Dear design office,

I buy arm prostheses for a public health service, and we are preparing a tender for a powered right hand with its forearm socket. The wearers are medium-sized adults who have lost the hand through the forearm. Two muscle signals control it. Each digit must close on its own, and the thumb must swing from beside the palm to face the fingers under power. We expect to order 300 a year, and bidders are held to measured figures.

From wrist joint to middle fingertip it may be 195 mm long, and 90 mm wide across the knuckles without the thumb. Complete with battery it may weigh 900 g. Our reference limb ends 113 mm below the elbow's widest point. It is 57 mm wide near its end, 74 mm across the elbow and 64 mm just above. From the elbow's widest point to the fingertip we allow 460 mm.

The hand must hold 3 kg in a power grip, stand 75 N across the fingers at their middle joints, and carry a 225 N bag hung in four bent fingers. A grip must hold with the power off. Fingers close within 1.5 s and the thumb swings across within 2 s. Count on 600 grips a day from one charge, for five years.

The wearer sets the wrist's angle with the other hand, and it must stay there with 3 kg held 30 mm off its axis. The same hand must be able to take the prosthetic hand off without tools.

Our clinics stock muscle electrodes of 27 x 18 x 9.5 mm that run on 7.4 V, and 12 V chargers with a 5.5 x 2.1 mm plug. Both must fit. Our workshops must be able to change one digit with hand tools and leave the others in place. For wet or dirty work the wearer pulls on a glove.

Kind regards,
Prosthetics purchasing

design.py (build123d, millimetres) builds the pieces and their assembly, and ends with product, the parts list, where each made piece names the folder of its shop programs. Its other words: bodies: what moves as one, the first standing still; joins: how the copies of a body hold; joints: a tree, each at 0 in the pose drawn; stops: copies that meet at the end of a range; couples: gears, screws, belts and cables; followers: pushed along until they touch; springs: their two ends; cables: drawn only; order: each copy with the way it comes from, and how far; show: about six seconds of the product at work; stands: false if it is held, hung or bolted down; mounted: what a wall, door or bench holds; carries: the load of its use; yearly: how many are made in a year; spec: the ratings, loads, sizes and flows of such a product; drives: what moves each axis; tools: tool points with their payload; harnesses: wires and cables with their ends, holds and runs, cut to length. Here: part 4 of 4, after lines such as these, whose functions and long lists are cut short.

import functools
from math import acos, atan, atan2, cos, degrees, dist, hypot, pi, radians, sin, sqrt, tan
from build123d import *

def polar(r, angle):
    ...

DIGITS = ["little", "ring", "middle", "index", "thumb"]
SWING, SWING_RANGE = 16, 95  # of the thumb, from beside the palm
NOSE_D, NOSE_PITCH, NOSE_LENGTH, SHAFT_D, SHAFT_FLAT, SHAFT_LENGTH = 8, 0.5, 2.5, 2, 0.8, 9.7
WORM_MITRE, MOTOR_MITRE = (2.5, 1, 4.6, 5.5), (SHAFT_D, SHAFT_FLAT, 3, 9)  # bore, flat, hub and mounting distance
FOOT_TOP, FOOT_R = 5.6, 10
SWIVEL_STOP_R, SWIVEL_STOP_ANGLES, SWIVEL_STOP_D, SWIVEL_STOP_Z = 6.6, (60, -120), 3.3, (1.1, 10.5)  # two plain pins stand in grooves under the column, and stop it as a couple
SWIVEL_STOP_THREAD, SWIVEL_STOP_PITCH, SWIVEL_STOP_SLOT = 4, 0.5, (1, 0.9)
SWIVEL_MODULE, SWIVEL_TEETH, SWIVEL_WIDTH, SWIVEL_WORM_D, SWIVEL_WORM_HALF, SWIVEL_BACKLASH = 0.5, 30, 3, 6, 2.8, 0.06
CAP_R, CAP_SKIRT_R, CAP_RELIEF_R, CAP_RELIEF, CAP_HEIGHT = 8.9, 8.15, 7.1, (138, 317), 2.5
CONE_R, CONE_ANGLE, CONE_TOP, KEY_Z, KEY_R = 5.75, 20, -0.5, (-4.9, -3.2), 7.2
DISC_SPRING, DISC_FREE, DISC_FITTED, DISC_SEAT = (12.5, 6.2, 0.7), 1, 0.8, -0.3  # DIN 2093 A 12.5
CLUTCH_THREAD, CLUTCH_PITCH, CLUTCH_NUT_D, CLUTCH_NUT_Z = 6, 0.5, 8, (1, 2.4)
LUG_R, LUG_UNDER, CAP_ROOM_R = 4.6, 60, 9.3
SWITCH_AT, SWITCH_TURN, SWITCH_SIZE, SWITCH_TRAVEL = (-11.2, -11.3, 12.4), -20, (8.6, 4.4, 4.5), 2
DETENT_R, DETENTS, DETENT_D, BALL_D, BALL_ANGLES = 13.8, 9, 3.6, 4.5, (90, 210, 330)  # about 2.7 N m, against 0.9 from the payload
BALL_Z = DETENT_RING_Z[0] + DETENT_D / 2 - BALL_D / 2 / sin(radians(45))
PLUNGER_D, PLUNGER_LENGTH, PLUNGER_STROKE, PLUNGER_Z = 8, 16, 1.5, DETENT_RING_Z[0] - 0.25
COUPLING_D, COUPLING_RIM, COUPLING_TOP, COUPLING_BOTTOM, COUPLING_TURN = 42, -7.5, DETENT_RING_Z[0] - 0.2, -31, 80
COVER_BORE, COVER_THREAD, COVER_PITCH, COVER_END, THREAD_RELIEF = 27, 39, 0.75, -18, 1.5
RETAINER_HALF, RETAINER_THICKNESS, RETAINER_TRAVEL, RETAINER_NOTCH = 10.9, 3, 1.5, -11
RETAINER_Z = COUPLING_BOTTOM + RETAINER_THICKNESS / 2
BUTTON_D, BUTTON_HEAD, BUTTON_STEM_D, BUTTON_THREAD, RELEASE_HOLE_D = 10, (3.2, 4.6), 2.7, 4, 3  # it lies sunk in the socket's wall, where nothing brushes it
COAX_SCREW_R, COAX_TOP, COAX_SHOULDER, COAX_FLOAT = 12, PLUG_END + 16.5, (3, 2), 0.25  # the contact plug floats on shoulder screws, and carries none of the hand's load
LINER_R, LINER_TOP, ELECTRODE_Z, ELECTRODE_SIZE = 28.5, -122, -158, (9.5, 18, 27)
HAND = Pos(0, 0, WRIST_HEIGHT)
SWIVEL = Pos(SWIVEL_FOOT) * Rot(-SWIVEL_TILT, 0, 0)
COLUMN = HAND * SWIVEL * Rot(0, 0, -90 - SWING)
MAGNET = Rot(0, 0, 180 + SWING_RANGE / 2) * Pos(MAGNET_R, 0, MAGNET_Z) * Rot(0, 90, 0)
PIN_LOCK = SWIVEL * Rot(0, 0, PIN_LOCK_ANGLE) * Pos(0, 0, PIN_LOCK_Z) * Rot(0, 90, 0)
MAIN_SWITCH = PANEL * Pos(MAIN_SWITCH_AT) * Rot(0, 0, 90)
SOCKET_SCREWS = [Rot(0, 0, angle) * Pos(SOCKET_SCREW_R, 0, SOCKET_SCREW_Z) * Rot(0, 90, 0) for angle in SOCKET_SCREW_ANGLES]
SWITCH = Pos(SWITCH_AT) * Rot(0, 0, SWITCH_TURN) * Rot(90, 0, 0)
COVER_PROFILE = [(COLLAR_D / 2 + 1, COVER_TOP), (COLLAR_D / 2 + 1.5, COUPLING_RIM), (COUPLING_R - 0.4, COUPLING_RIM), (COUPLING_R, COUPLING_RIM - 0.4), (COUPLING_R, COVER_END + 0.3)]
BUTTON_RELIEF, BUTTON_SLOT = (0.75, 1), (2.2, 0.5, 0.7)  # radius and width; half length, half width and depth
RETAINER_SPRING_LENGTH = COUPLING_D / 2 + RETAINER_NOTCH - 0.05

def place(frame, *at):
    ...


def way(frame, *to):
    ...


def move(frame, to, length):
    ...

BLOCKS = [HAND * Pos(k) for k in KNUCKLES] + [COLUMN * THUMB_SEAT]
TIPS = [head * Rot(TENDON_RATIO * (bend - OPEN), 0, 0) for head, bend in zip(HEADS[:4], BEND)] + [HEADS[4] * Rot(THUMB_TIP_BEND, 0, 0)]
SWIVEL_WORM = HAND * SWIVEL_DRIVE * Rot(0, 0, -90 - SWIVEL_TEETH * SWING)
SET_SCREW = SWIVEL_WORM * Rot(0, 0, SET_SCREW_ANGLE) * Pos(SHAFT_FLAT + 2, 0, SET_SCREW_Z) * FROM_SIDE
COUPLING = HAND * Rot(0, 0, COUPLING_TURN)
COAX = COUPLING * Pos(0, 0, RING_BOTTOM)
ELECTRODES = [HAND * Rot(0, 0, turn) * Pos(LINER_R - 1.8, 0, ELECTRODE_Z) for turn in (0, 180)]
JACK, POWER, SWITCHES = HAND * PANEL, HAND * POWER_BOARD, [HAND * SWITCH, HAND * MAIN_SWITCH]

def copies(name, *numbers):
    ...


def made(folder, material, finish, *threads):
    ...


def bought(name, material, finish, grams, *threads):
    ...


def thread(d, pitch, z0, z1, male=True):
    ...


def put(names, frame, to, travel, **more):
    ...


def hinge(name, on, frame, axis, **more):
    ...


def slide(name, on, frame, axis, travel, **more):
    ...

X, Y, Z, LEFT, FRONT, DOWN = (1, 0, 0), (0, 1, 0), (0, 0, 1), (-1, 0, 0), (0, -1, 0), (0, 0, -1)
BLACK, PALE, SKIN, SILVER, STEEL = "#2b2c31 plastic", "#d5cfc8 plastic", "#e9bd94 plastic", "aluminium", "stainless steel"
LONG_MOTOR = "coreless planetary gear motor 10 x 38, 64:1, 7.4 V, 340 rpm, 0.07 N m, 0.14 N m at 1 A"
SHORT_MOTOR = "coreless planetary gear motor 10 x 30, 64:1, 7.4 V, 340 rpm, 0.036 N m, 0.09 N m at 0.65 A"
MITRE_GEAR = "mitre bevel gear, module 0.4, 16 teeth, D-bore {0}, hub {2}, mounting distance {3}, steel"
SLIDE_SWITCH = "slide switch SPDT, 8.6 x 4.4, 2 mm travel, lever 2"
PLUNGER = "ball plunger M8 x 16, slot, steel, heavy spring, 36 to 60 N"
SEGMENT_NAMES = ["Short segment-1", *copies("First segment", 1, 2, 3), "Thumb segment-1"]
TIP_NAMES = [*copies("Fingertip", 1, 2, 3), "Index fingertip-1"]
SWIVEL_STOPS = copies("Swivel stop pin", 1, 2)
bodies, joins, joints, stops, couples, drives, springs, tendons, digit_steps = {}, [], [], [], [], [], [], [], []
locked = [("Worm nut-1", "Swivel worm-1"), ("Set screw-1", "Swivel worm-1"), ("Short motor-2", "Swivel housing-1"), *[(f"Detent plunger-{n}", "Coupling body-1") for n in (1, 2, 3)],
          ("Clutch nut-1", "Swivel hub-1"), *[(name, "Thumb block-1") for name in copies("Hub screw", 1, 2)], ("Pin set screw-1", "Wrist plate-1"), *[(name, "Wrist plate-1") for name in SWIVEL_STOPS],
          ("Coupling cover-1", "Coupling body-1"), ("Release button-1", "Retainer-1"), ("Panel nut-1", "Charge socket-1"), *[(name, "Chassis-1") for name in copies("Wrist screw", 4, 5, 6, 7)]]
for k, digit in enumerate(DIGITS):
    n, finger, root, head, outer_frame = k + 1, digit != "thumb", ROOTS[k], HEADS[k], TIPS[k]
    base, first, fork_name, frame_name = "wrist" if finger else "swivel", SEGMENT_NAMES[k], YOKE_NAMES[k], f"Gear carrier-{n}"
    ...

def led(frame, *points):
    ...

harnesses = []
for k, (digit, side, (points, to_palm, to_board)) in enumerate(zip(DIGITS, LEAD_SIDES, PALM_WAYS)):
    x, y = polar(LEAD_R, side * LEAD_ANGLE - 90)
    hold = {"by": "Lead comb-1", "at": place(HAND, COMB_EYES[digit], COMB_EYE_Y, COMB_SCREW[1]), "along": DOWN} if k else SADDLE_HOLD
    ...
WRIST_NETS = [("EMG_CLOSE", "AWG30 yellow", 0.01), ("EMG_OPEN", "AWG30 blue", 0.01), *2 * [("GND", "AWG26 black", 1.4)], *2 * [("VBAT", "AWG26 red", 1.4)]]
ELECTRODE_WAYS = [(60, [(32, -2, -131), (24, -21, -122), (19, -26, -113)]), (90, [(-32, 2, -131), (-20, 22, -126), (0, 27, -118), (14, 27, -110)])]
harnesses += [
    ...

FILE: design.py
    {"name": "Socket lead", "after": "Battery-1",  # its slack lets the inner socket be drawn out
     "ends": {"board": {"board": "Power board-1", "ref": "J2"}, "wrist": {"on": "Coaxial plug-1", "by": "JST PH 6", "at": place(COAX, 0, 0, -8), "out": DOWN, "row": way(COAX, *X), "after": "Coaxial plug screw-1"}},
     "runs": [["board", 150, *led(HAND, (17, 12, -70), (4, 23, -68), (-15, 19, -72), (-22, 2, -68), (-16, -17, -66), (-6, -13, -60), (-4, -2, -61)), "wrist"]],
     "wires": [[net, f"board.{pin}", f"wrist.{pin}", size.replace(" ", " silicone "), amps] for pin, (net, size, amps) in enumerate(WRIST_NETS, 1)]},
    {"name": "Charge lead", "after": "Power board screw-1",
     "ends": {"socket": {"on": "Charge socket-1", "by": "solder", "at": place(JACK, 0, 3.25, -11), "out": Y, "row": way(JACK, *Z), "pitch": 2}, "board": {"board": "Power board-1", "ref": "J3"}},
     "runs": [["socket", 65, *led(HAND, (-14, 20, -90), (0, 25, -96), (14, 26, -100)), "board"]],
     "wires": [["CHARGE", "socket.1", "board.1", "AWG26 red", 1], ["GND", "socket.2", "board.2", "AWG26 black", 1]]},
    {"name": "Main switch leads", "after": "Power board screw-1",
     "ends": {"switch": {"on": "Slide switch body-2", "by": "solder", "at": place(SWITCHES[1], 1, 0, -3.2), "out": way(MAIN_SWITCH, *DOWN), "row": way(MAIN_SWITCH, *LEFT), "pitch": 2},
              "board": {"board": "Power board-1", "ref": "J4"}},
     "runs": [["switch", 65, *led(HAND, (-16, -10, -99), (-13, -22, -99), (0, -24, -99), (14, -25, -99)), "board"]],
     "wires": [[net, f"switch.{pin}", f"board.{pin}", f"AWG30 {colour}", 0.01] for pin, (net, colour) in enumerate((("GND", "black"), ("ON", "white")), 1)]},
    *[{"name": f"Electrode lead {n}", "after": "Electrode-2",
       "ends": {"electrode": {"on": f"Electrode-{n}", "by": "lead", "at": place(at, 6.5, 0, ELECTRODE_SIZE[2] / 2), "out": Z, "row": Y, "pitch": 1},
                "board": {"board": "Power board-1", "ref": f"J{n + 4}", "keyed": "each lead is cut to reach its own socket"}},
       "runs": [{"via": ["electrode", length, *led(HAND, *points), "board"], "cover": "twisted"}],
       "wires": [[net, f"electrode.{pin}", f"board.{pin}", f"AWG30 {colour}", 0.01] for pin, (net, colour) in enumerate((("VSENSE", "red"), (signal, "white"), ("GND", "black")), 1)]}
      for n, at, signal, (length, points) in zip((1, 2), ELECTRODES, ("EMG_OPEN", "EMG_CLOSE"), ELECTRODE_WAYS)],
]

SHELL_SCREWS = ["Shell screw-1", "Shell screw-2", "Long shell screw-1"]
BALLS = [f"ball {n}" for n in (1, 2, 3)]
product = {
    "name": "Myoelectric prosthetic hand on its forearm socket",
    "yearly": 300,  # of this side and size
    "pieces": {
        "Chassis": made("chassis", "aluminium 7075-T6", SILVER),
        "Wrist plate": made("wrist_plate", "aluminium 7075-T6", SILVER),
        "Knuckle block": made("knuckle_block", "aluminium 7075-T6", SILVER),
        "Thumb block": made("thumb_block", "aluminium 7075-T6", SILVER),
        "Gear carrier": made("gear_carrier", "aluminium 7075-T6", SILVER),
        "Worm wheel": made("worm_wheel", "phosphor bronze", "bronze"),
        "Thumb worm wheel": made("thumb_wheel", "phosphor bronze", "bronze"),
        "Front worm bush": made("front_bush", "phosphor bronze", "bronze"),
        "Swivel worm bush": made("swivel_worm_bush", "phosphor bronze", "bronze"),
        "Mitre bush": made("mitre_bush", "phosphor bronze", "bronze"),
        "Worm": made("worm", "case-hardening steel 16MnCr5", "nickel"),
        "Worm shaft": made("worm_shaft", "alloy steel 42CrMo4", "nickel"),
        "First segment": made("first_segment", "PA12", BLACK),
        "Short segment": made("short_segment", "PA12", BLACK),
        "Thumb segment": made("thumb_segment", "PA12", BLACK),
        "Knuckle hood": made("knuckle_hood", "PA12", BLACK),
        "Finger yoke": made("finger_yoke", "PA12", BLACK),
        "Thumb yoke": made("thumb_yoke", "PA12", BLACK),
        "Outer segment": made("outer_segment", "PA12", BLACK),
        "Index outer segment": made("outer_segment", "PA12", PALE),
        "Fingertip": made("fingertip", "rubber NBR", "black rubber"),
        "Index fingertip": made("fingertip", "rubber NBR", PALE),
        "Thumb tip": made("thumb_tip", "PA12", BLACK),
        "Thumb face": made("thumb_face", "rubber NBR", "black rubber"),
        "Tendon roller": made("tendon_roller", "acetal (POM)", "white plastic"),
        "Joint roller": made("joint_roller", "acetal (POM)", "black plastic"),
        "Tendon guide": made("tendon_guide", "stainless steel 304", STEEL),
        "Return spring": made("return_spring", "spring steel", STEEL),
        "Thumb column": made("thumb_column", "PA12", BLACK),
        "Thumb cap": made("thumb_cap", "aluminium 7075-T6", SILVER),
        "Swivel hub": made("swivel_hub", "stainless steel 303", STEEL, thread(CLUTCH_THREAD, CLUTCH_PITCH, CONE_TOP + 1, CAP_HEIGHT)),
        "Swivel wheel": made("swivel_wheel", "phosphor bronze", "bronze"),
        "Swivel worm": made("swivel_worm", "case-hardening steel 16MnCr5", "nickel"),
        "Swivel housing": made("swivel_housing", "aluminium 6061-T6", SILVER),
        "Swivel stop pin": made("swivel_stop_pin", "alloy steel 42CrMo4", "nickel", thread(SWIVEL_STOP_THREAD, SWIVEL_STOP_PITCH, SWIVEL_STOP_Z[0], FOOT_TOP)),
        "Motor saddle": made("motor_saddle", "PA12", BLACK),
        "Lead comb": made("lead_comb", "PA12", BLACK),
        "Thumb liner": made("thumb_liner", "PA12", BLACK),
        "Palm shell": made("palm_shell", "PA12", BLACK),
        "Palm face": made("palm_face", "rubber NBR", "black rubber"),
        "Back shell": made("back_shell", "PA12", BLACK),
        "Control board": made("control_board", "FR4", "green plastic"),
        "Power board": made("power_board", "FR4", "green plastic"),
        "Wrist plug": made("wrist_plug", "stainless steel 303", STEEL),
        "Detent ring": made("detent_ring", "stainless steel 420", STEEL),
        "Coupling body": made("coupling_body", "aluminium 6061-T6", "black anodised", thread(COVER_THREAD, COVER_PITCH, COVER_END + THREAD_RELIEF, COUPLING_TOP)),
        "Coupling cover": made("coupling_cover", "aluminium 6061-T6", "black anodised", thread(COVER_THREAD, COVER_PITCH, COVER_PROFILE[-1][1], COUPLING_TOP - THREAD_RELIEF, male=False)),
        "Lamination ring": made("lamination_ring", "aluminium 6061-T6", SILVER),
        "Retainer": made("retainer", "phosphor bronze", "bronze", {**thread(2, 0.4, 0, 0, male=False), **{end: [0, COUPLING_D / 2 - depth, RETAINER_THICKNESS / 2] for end, depth in (("from", 0), ("to", BUTTON_THREAD + 0.8))}}),
        "Release button": made("release_button", "stainless steel 303", STEEL, thread(2, 0.4, -BUTTON_THREAD, -BUTTON_RELIEF[1])),
        "Retainer spring": made("retainer_spring", "spring steel", STEEL),
        "Forearm socket": made("forearm_socket", "PA12", SKIN),
        "Inner socket": made("inner_socket", "PA12", SKIN),
        "Battery pad": made("battery_pad", "foam", "black rubber"),
        "Battery sleeve": made("battery_sleeve", "foam", "black rubber"),
        "Switch knob": made("switch_knob", "PA12", BLACK),
        "Long motor": bought(LONG_MOTOR, STEEL, STEEL, 17, thread(NOSE_D, NOSE_PITCH, 0, NOSE_LENGTH)),
        "Long motor shaft": bought(LONG_MOTOR, STEEL, STEEL, 0.3),
        "Short motor": bought(SHORT_MOTOR, STEEL, STEEL, 14, thread(NOSE_D, NOSE_PITCH, 0, NOSE_LENGTH)),
        "Short motor shaft": bought(SHORT_MOTOR, STEEL, STEEL, 0.3),
        "Mitre gear": bought(MITRE_GEAR.format(*WORM_MITRE), "hardened steel", "hardened steel", 0.35),
        "Motor mitre gear": bought(MITRE_GEAR.format(*MOTOR_MITRE), "hardened steel", "hardened steel", 0.4),
        "Rear worm bush": bought("wrapped flanged composite bush 3 x 4.5 x 4, flange 7", "PTFE-lined bronze", "bronze", 0.4),
        "Clutch disc spring": bought(f"disc spring DIN 2093 A, 12.5 x 6.2 x 0.7, 660 N, free height {DISC_FREE}", "spring steel 51CrV4", "blackened steel", 0.51),
        "Clutch nut": bought("slotted ring nut M6 x 0.5, 8 x 1.4", "brass", "nickel", 0.25, thread(CLUTCH_THREAD, CLUTCH_PITCH, *CLUTCH_NUT_Z, male=False)),
        "Swivel shim": bought("shim ring 4 x 8 x 0.5, stainless, DIN 988", STEEL, STEEL, 0.15),
        "Swivel pin": bought("pull dowel pin 4 x 10 with M2 thread, hardened stainless", "hardened steel", STEEL, 0.9),
        "Swivel magnet": {"bought": "MAGNET 5x3"},
        "Worm washer": bought("hardened thrust washer 2.2 x 6 x 1", "hardened steel", STEEL, 0.2),
        "Swivel bush": bought("flanged plain bush 4 x 5.5 x 3, flange 9.5, plastic", "filled pa6 with solid lubricant", "light grey plastic", 0.1),
        "Wrist bush": bought("wrapped composite bush 15 x 17 x 15", "PTFE-lined bronze", "bronze", 5.5),
        "Detent plunger": bought(PLUNGER, "mild steel", "blackened steel", 4.8, thread(PLUNGER_D, 1.25, -PLUNGER_LENGTH, 0)),
        "Detent ball": bought(PLUNGER, "hardened steel", "hardened steel", 0.37),
        "Slide switch body": bought(SLIDE_SWITCH, "zinc steel", "black plastic", 0.37),
        "Slide switch lever": bought(SLIDE_SWITCH, "pom", "black plastic", 0.04),
        "Coaxial plug": bought("prosthetic wrist coaxial plug, 4 slip-ring contacts, 7.4 V 6 A", "PA6", "black plastic", 8),
        "Coaxial bushing": bought("prosthetic wrist coaxial bushing, 4 slip-ring contacts, 7.4 V 6 A, with leads", "PA6", "black plastic", 3),
        "Battery": bought("lithium polymer pack 2 x 103450, 7.4 V 2 Ah, with protection board, 10k thermistor and five leads", "lithium polymer", "blue plastic", 80),
        "Electrode": bought("myoelectric electrode 27 x 18 x 9.5 with amplifier, 7.4 V", "ABS", "light grey plastic", 4.5),
        "Charge socket": {"bought": "JACK 5.5x2.1"},
        "Lead tube": bought("polyimide sleeve 1.56 x 0.05, cut to 17.3", "polyimide", "#b9772a plastic", 0.01),
        "Thumb lead tube": bought("polyimide sleeve 1.56 x 0.05, cut to 6.2", "polyimide", "#b9772a plastic", 0.01),
        "Spindle tube": bought("polyimide sleeve 2.16 x 0.05, cut to 9.3", "polyimide", "#b9772a plastic", 0.01),
        "Panel nut": bought("thin panel nut M8 x 1, 10 across flats", "brass", "nickel", 0.6, thread(8, 1, 0, 2, male=False)),
        "Standoff": bought("male-female hexagon standoff M2 x 6 + 3, 4 across flats, brass", "brass", "brass", 0.6, thread(2, 0.4, 0, -3), thread(2, 0.4, 6, 2, male=False)),
        "Segment screw": bought("thread-forming pan screw for plastics 1.6 x 6", STEEL, STEEL, 0.15, thread(1.6, -0.64, 0, -6)),
        "Power board screw": bought("thread-forming pan screw for plastics 2 x 6", STEEL, STEEL, 0.25, thread(2, -0.78, 0, -6)),
        "Hub screw": bought("countersunk screw M2 x 8, ISO 14581", STEEL, STEEL, 0.2, thread(2, 0.4, -1.2, -8)),
        "Coaxial plug screw": bought("shoulder screw 3 x 2, M2.5 x 4", STEEL, STEEL, 0.5, thread(2.5, 0.45, -COAX_SHOULDER[1], -6)),
        **{name: {"bought": size, "finish": STEEL} for name, size in {
            "Block screw": "ISO7380 M3x10", "Thumb block screw": "ISO7380 M3x8", "Palm screw": "ISO7380 M3x12", "Shell screw": "ISO7380 M2.5x6", "Long shell screw": "ISO7380 M2.5x10", "Wheel screw": "ISO7045 M2x10",
            "Small screw": "ISO7045 M2x6", "Comb screw": "ISO7045 M2x6", "Board screw": "ISO7045 M2x4", "Housing screw": "ISO4762 M2.5x6", "Wrist screw": "ISO10642 M3x10", "Coupling screw": "ISO4762 M3x10",
            "Socket screw": "ISO7380 M3x6", "Set screw": "ISO4026 M1.6x2", "Pin set screw": "ISO4026 M2.5x6", "Worm nut": "ISO4032 M2"}.items()},
        **{name: bought(f"quarter-length grooved pin 1.5 x {length}, stainless", STEEL, STEEL, round(0.014 * length, 2))
           for name, length in {"Roller pin": 8, "Head pin": 8, "Anchor pin": 6, "Thumb lock pin": 14}.items()},
        "Tendon pin": bought("quarter-length grooved pin 2 x 12, hardened stainless", "hardened steel", STEEL, 0.3),
        "Knuckle axle": bought("hardened dowel pin 3 m6 x 10, steel, ISO 8734", "hardened steel", STEEL, 0.55),
        "Stop pin": bought("hardened dowel pin 2 m6 x 8, steel, ISO 8734", "hardened steel", STEEL, 0.2),
        "Wheel pin": bought("hardened dowel pin 1.5 m6 x 3, steel", "hardened steel", STEEL, 0.04),
        "Root screw": {"bought": "ISO4762 M1.6x8", "finish": "blackened steel"},
        "Joint pin": bought("centre-grooved pin 2 x 14, stainless, ISO 8742", STEEL, "blackened steel", 0.35),
        "Saddle insert": {"bought": "INSERT M2.5x4"},
        "Socket insert": {"bought": "INSERT M3x4"},
    },
    "bodies": {
        "socket": ["Forearm socket-1"],
        "wrist": ["Chassis-1", "Wrist plate-1", "Wrist plug-1", "Detent ring-1", "Coaxial bushing-1", *copies("Wrist screw", *range(1, 8)),
                  *[f"{name}-{n}" for name in ("Knuckle block", "Lead tube", "Block screw", "Worm wheel", "Wheel pin", "Wheel screw") for n in (1, 2, 3, 4)],
                  "Swivel housing-1", "Swivel bush-2", "Swivel pin-1", "Pin set screw-1", "Swivel shim-1", *SWIVEL_STOPS, *copies("Swivel worm bush", 1, 2),
                  "Short motor-2", "Motor saddle-1", "Saddle insert-1", *copies("Housing screw", 1, 2, 3),
                  "Lead comb-1", "Comb screw-1", "Thumb liner-1", *copies("Small screw", 1, 2), *copies("Standoff", 1, 2), "Control board-1", *copies("Board screw", 1, 2),
                  "Palm shell-1", "Palm face-1", "Palm screw-1", "Slide switch body-1", "Back shell-1", *SHELL_SCREWS],
        "swivel": ["Thumb column-1", "Swivel bush-1", "Thumb block-1", "Thumb lead tube-1", "Thumb block screw-1", "Thumb worm wheel-1", "Wheel screw-5", "Swivel magnet-1", "Swivel hub-1", *copies("Hub screw", 1, 2),
                   "Swivel wheel-1", "Clutch disc spring-1", "Thumb cap-1", "Clutch nut-1", "Spindle tube-1"],
        "swivel worm": ["Swivel worm-1", "Worm nut-1", "Set screw-1", "Short motor shaft-2", "Worm washer-1"],
        "switch": ["Slide switch lever-1", "Switch knob-1"],
        "main switch": ["Slide switch lever-2", "Switch knob-2"],
        "release": ["Retainer-1", "Release button-1"],
        **{name: [f"Detent ball-{n}"] for n, name in enumerate(BALLS, 1)},
        **bodies,
    },
    "joins": [
        *joins,
        ["Lamination ring-1", "Forearm socket-1", "glue"], ["Battery pad-1", "Inner socket-1", "glue"], ["Battery sleeve-1", "Inner socket-1", "glue"], ["Battery-1", "Battery sleeve-1", "press"],
        ["Electrode-1", "Inner socket-1", "glue"], ["Electrode-2", "Inner socket-1", "glue"],
        ["Palm face-1", "Palm shell-1", "glue"], ["Slide switch body-1", "Palm shell-1", "glue"], ["Switch knob-1", "Slide switch lever-1", "glue"], ["Spindle tube-1", "Swivel hub-1", "glue"],
        ["Slide switch body-2", "Inner socket-1", "glue"], ["Switch knob-2", "Slide switch lever-2", "glue"], ["Swivel magnet-1", "Thumb column-1", "glue"],
        ["Wrist bush-1", "Coupling body-1", "press"], ["Coaxial bushing-1", "Wrist plug-1", "glue"],
        ["Saddle insert-1", "Motor saddle-1", "press"], *[[name, "Inner socket-1", "press"] for name in copies("Socket insert", 1, 2, 3, 4)],  # knurled and set hot
        ["Swivel bush-1", "Thumb column-1", "press"], ["Swivel bush-2", "Swivel housing-1", "press"],
        *[[name, "Swivel housing-1", "press"] for name in copies("Swivel worm bush", 1, 2)],
        *[[*pair, "glue"] for pair in locked],  # a thread locker that hand tools undo
    ],
    "joints": [
        hinge("wrist", "socket", HAND * Pos(0, 0, -20), Z, holds_by=["Detent ball-1", "Detent ring-1"]),
        hinge("swivel", "wrist", COLUMN * Pos(0, 0, LUG_UNDER), DOWN, range=[-SWING, SWING_RANGE - SWING]),
        hinge("swivel worm", "wrist", SWIVEL_WORM, Z),
        *joints,
        *[slide(name, on, at * Pos(0, 0, SWITCH_SIZE[2]), X, [-SWITCH_TRAVEL, 0], holds_by=[f"Slide switch lever-{n}", f"Slide switch body-{n}"])
          for n, name, on, at in zip((1, 2), ("switch", "main switch"), ("wrist", "socket"), SWITCHES)],
        slide("release", "socket", COUPLING * Pos(0, 0, RETAINER_Z), FRONT, [0, RETAINER_TRAVEL]),
        *[slide(name, "socket", COUPLING * Pos(*polar(DETENT_R, a), BALL_Z), Z, [round(PLUNGER_Z - BALL_D / 2 + out - BALL_Z, 2) for out in (0, PLUNGER_STROKE)]) for name, a in zip(BALLS, BALL_ANGLES)],
    ],
    "stops": [*stops, *[{"joint": "swivel", "at": at, "between": ["Thumb column-1", name]} for at in (-SWING, SWING_RANGE - SWING) for name in SWIVEL_STOPS],
              *[{"joint": "release", "at": at, "between": ["Retainer-1", "Lamination ring-1"]} for at in (0, RETAINER_TRAVEL)]],
    "couples": [*couples, {"follows": "swivel worm", "drive": "swivel", "ratio": -SWIVEL_TEETH, "between": ["Swivel worm-1", "Swivel wheel-1"]}],
    "followers": [{"joint": name, "between": [f"Detent ball-{n}", "Detent ring-1"], "toward": 1} for n, name in enumerate(BALLS, 1)],
    "springs": [
        *springs,
        {"copy": "Retainer spring-1", "from": ["socket", place(COUPLING, 0, RETAINER_NOTCH - RETAINER_SPRING_LENGTH, RETAINER_Z)], "to": ["release", place(COUPLING, 0, RETAINER_NOTCH, RETAINER_Z)]},
    ],
    "drives": [*drives, {"joint": "swivel", "by": ["Short motor-2", "Short motor shaft-2"], "rated": 0.38, "peak": 0.95, "speed": 68}],
    "tools": [{"on": name, "at": place(frame, *pad), "payload_kg": 0.6}  # the hand's 3 kg, shared by the pads of its five digits
              for name, frame, pad in zip([*TIP_NAMES, "Thumb face-1"], TIPS, 4 * [(0, -6.4, 36)] + [(0, -3.5, 29)])],
    # Rails: PACK 7.4 V from the protected pack (Battery lead) to the power board in the socket. Behind its 4 A fuse and main switch FET it is VBAT (Socket lead, the wrist's slip rings,
    #   Wrist leads, J7), 2.7 A with six motors running and 4 A peak, as the processor tightens a grip with four digits at a time; VM, the same behind the hand's own fuse and FET;
    #   VSENSE, VBAT behind a 100 mA fuse, for the electrodes (Electrode leads); 3.3 V, 35 mA, from the control board's regulator, for processor, radio and Hall sensor;
    #   CHARGE 12 V, up to 20 V, from the charge socket (Charge lead) through a fuse and a blocking diode to the power board's 8.4 V, 1 A charger, which reads the pack's thermistor.
    # Motors, each on one bridge of a DRV8411, limited to 1 A (the short ones 0.67 A): little (U2, J1), swivel (U2, J2), ring (U3, J3), middle (U3, J4), thumb (U4, J5), index (U4, J6), each by the leads of its name.
    # Sensors: two electrodes (Electrode leads, Socket lead, slip rings, J7.1 and J7.2) and six current shunts, on the processor's analogue inputs; a Hall sensor on the control board
    #   reads the swivel's angle from the column's magnet, after a slip too. The digits stall on their stops and the worms hold: no brakes, no encoders.
    # Stop: the hand's slide switch (Switch leads, J8) cuts all drives; the socket's (Main switch leads), or a plugged-in charger, cuts hand and electrodes.
    "cables": tendons,
    "harnesses": harnesses,
    "order": [
        {"put": ["Forearm socket-1"]},

        {"group": "liner", "steps": [
            {"put": ["Inner socket-1"]}, *[put(f"Socket insert-{n}", at, Z, 8) for n, at in enumerate(SOCKET_SCREWS, 1)], put("Charge socket-1", JACK, Z, 20), put("Panel nut-1", JACK, DOWN, 14),
            {"put": ["Slide switch body-2", "Slide switch lever-2"], "path": [move(JACK, DOWN, 7.5), [0, 30, 0]]}, put("Switch knob-2", JACK, Z, 8),
            put("Power board-1", POWER, Z, 24), put(copies("Power board screw", 1, 2, 3), POWER, Z, 12),
            put("Battery pad-1", HAND, Z, 50), put("Battery sleeve-1", HAND, Z, 50), put("Battery-1", HAND, Z, 50), put("Electrode-1", HAND, X, 14), put("Electrode-2", HAND, LEFT, 14)]},
        put("@liner", HAND, DOWN, 132), *[put(f"Socket screw-{n}", at, Z, 12) for n, at in enumerate(SOCKET_SCREWS, 1)],
        {"group": "receiver", "steps": [
            {"put": ["Lamination ring-1"]}, put("Retainer-1", HAND, Z, 28), put("Retainer spring-1", HAND, Z, 28),
            {"group": "coupling", "steps": [{"put": ["Coupling body-1"]}, put("Wrist bush-1", HAND, Z, 20), *[put([f"Detent plunger-{n}", f"Detent ball-{n}"], HAND, DOWN, 24) for n in (1, 2, 3)],
                                            put("Detent ring-1", HAND, Z, 6), put("Coupling cover-1", HAND, Z, 14)]},
            put("@coupling", HAND, Z, 28), put(copies("Coupling screw", 1, 2), HAND, DOWN, 14), put("Coaxial plug-1", HAND, DOWN, 20), put(copies("Coaxial plug screw", 1, 2), HAND, DOWN, 14)]},
        put("@receiver", HAND, Z, 40), put("Release button-1", COUPLING, Y, 12),
        {"group": "hand", "steps": [
            {"put": ["Wrist plate-1"]}, put("Chassis-1", HAND, Z, 10), put(copies("Wrist screw", 4, 5, 6, 7), HAND, DOWN, 14),
            put("Wrist plug-1", HAND, DOWN, 10), put(copies("Wrist screw", 1, 2, 3), HAND, Z, 14), put("Coaxial bushing-1", HAND, DOWN, 20),
            {"group": "thumb unit", "steps": [
                {"put": ["Thumb column-1"]}, put("Swivel bush-1", COLUMN, DOWN, 6), put("Swivel magnet-1", COLUMN * MAGNET, Z, 8),
                digit_steps[4], put("@thumb", BLOCKS[4], Z, 30), put("Thumb block screw-1", BLOCKS[4], DOWN, 14),
                {"group": "hub", "steps": [{"put": ["Swivel hub-1"]}, put("Spindle tube-1", COLUMN, Z, 12)]}, put("@hub", COLUMN, Z, 6), put(copies("Hub screw", 1, 2), COLUMN, Z, 18),
                *[put(name, COLUMN, Z, 12) for name in ("Swivel wheel-1", "Clutch disc spring-1", "Thumb cap-1", "Clutch nut-1")],
                {"group": "housing", "steps": [{"put": ["Swivel housing-1"]}, put("Swivel bush-2", COLUMN, DOWN, 20), put("Swivel worm bush-1", HAND, LEFT, 30), put("Swivel worm bush-2", HAND, X, 6)]},
                put("@housing", COLUMN, Z, 18), put("Swivel worm-1", HAND, LEFT, 34, lead=pi * SWIVEL_MODULE, at=place(SWIVEL_WORM, 0, 0, 0)), put("Worm washer-1", HAND, X, 6), put("Worm nut-1", HAND, X, 6),
                put(["Short motor-2", "Short motor shaft-2"], HAND, LEFT, 22), put("Set screw-1", SET_SCREW, Z, 10)]},
            put("@thumb unit", HAND, Y, 50), put(copies("Housing screw", 1, 2), HAND, Y, 16), put("Swivel shim-1", SWIVEL, FRONT, 16),
            put("Swivel pin-1", COLUMN, DOWN, 14), put("Pin set screw-1", PIN_LOCK, Z, 12), put(SWIVEL_STOPS, COLUMN, DOWN, 14),
            {"group": "saddle", "steps": [{"put": ["Motor saddle-1"]}, put("Saddle insert-1", HAND, Y, 6)]}, put("@saddle", HAND, LEFT, 18), put("Housing screw-3", HAND, Y, 20),
            {"put": ["Thumb liner-1"], "path": [[0, 0.9, 0], [2.2, 0, 0], [0, 24, 0]]}, put(copies("Small screw", 1, 2), HAND, Y, 14), put(copies("Standoff", 1, 2), HAND, Y, 16),
            put("Lead comb-1", HAND, Y, 8), put("Comb screw-1", HAND, Y, 10),
            *[step for k, digit in enumerate(DIGITS[:4]) for step in (digit_steps[k], put(f"@{digit}", HAND, Z, 20), put(f"Block screw-{k + 1}", HAND, FRONT, 16))],
            put("Control board-1", HAND, Y, 16), put(copies("Board screw", 1, 2), HAND, Y, 12),
            {"group": "palm shell", "steps": [{"put": ["Palm shell-1"]}, put("Palm face-1", HAND, FRONT, 8), put(["Slide switch body-1", "Slide switch lever-1"], SWITCH, DOWN, 18), put("Switch knob-1", SWITCH, Z, 6)]},
            put("@palm shell", HAND, FRONT, 22), put("Palm screw-1", HAND, FRONT, 18), put("Back shell-1", HAND, Y, 40), put(SHELL_SCREWS, HAND, Y, 12)]},
        put("@hand", HAND, Z, 34, aside={"Retainer-1": move(COUPLING, FRONT, RETAINER_TRAVEL)}),
    ],
    "show": [
        {"move": {"swivel": 63, "thumb": 38, "index": 32.5}, "seconds": 1.2},
        {"move": {"little": 75, "ring": 75, "middle": 75}, "seconds": 1},
        {"move": {"swivel": 0, "thumb": 0, "index": -10, "middle": 75, "wrist": 40}, "seconds": 1.2},
        {"move": {"index": 50, "swivel": 42, "thumb": 55}, "seconds": 1.2},
        {"move": {**{digit: 0 for digit in DIGITS}, "wrist": 0}, "seconds": 1.4},
    ],
    "stands": False,
    "mounted": ["Forearm socket-1", "Inner socket-1"],  # worn on the forearm
    "carries": [{"on": SEGMENT_NAMES[:4], "newtons": 75, "way": Y}, {"on": SEGMENT_NAMES[:4], "newtons": 225, "way": Z}],  # a power grip, and a bag hung in the locked fingers
    "spec": {"grams": 765, "volts": 7.4},  # both are estimates: 515 for hand and wrist, 250 for socket, battery and electrodes
}
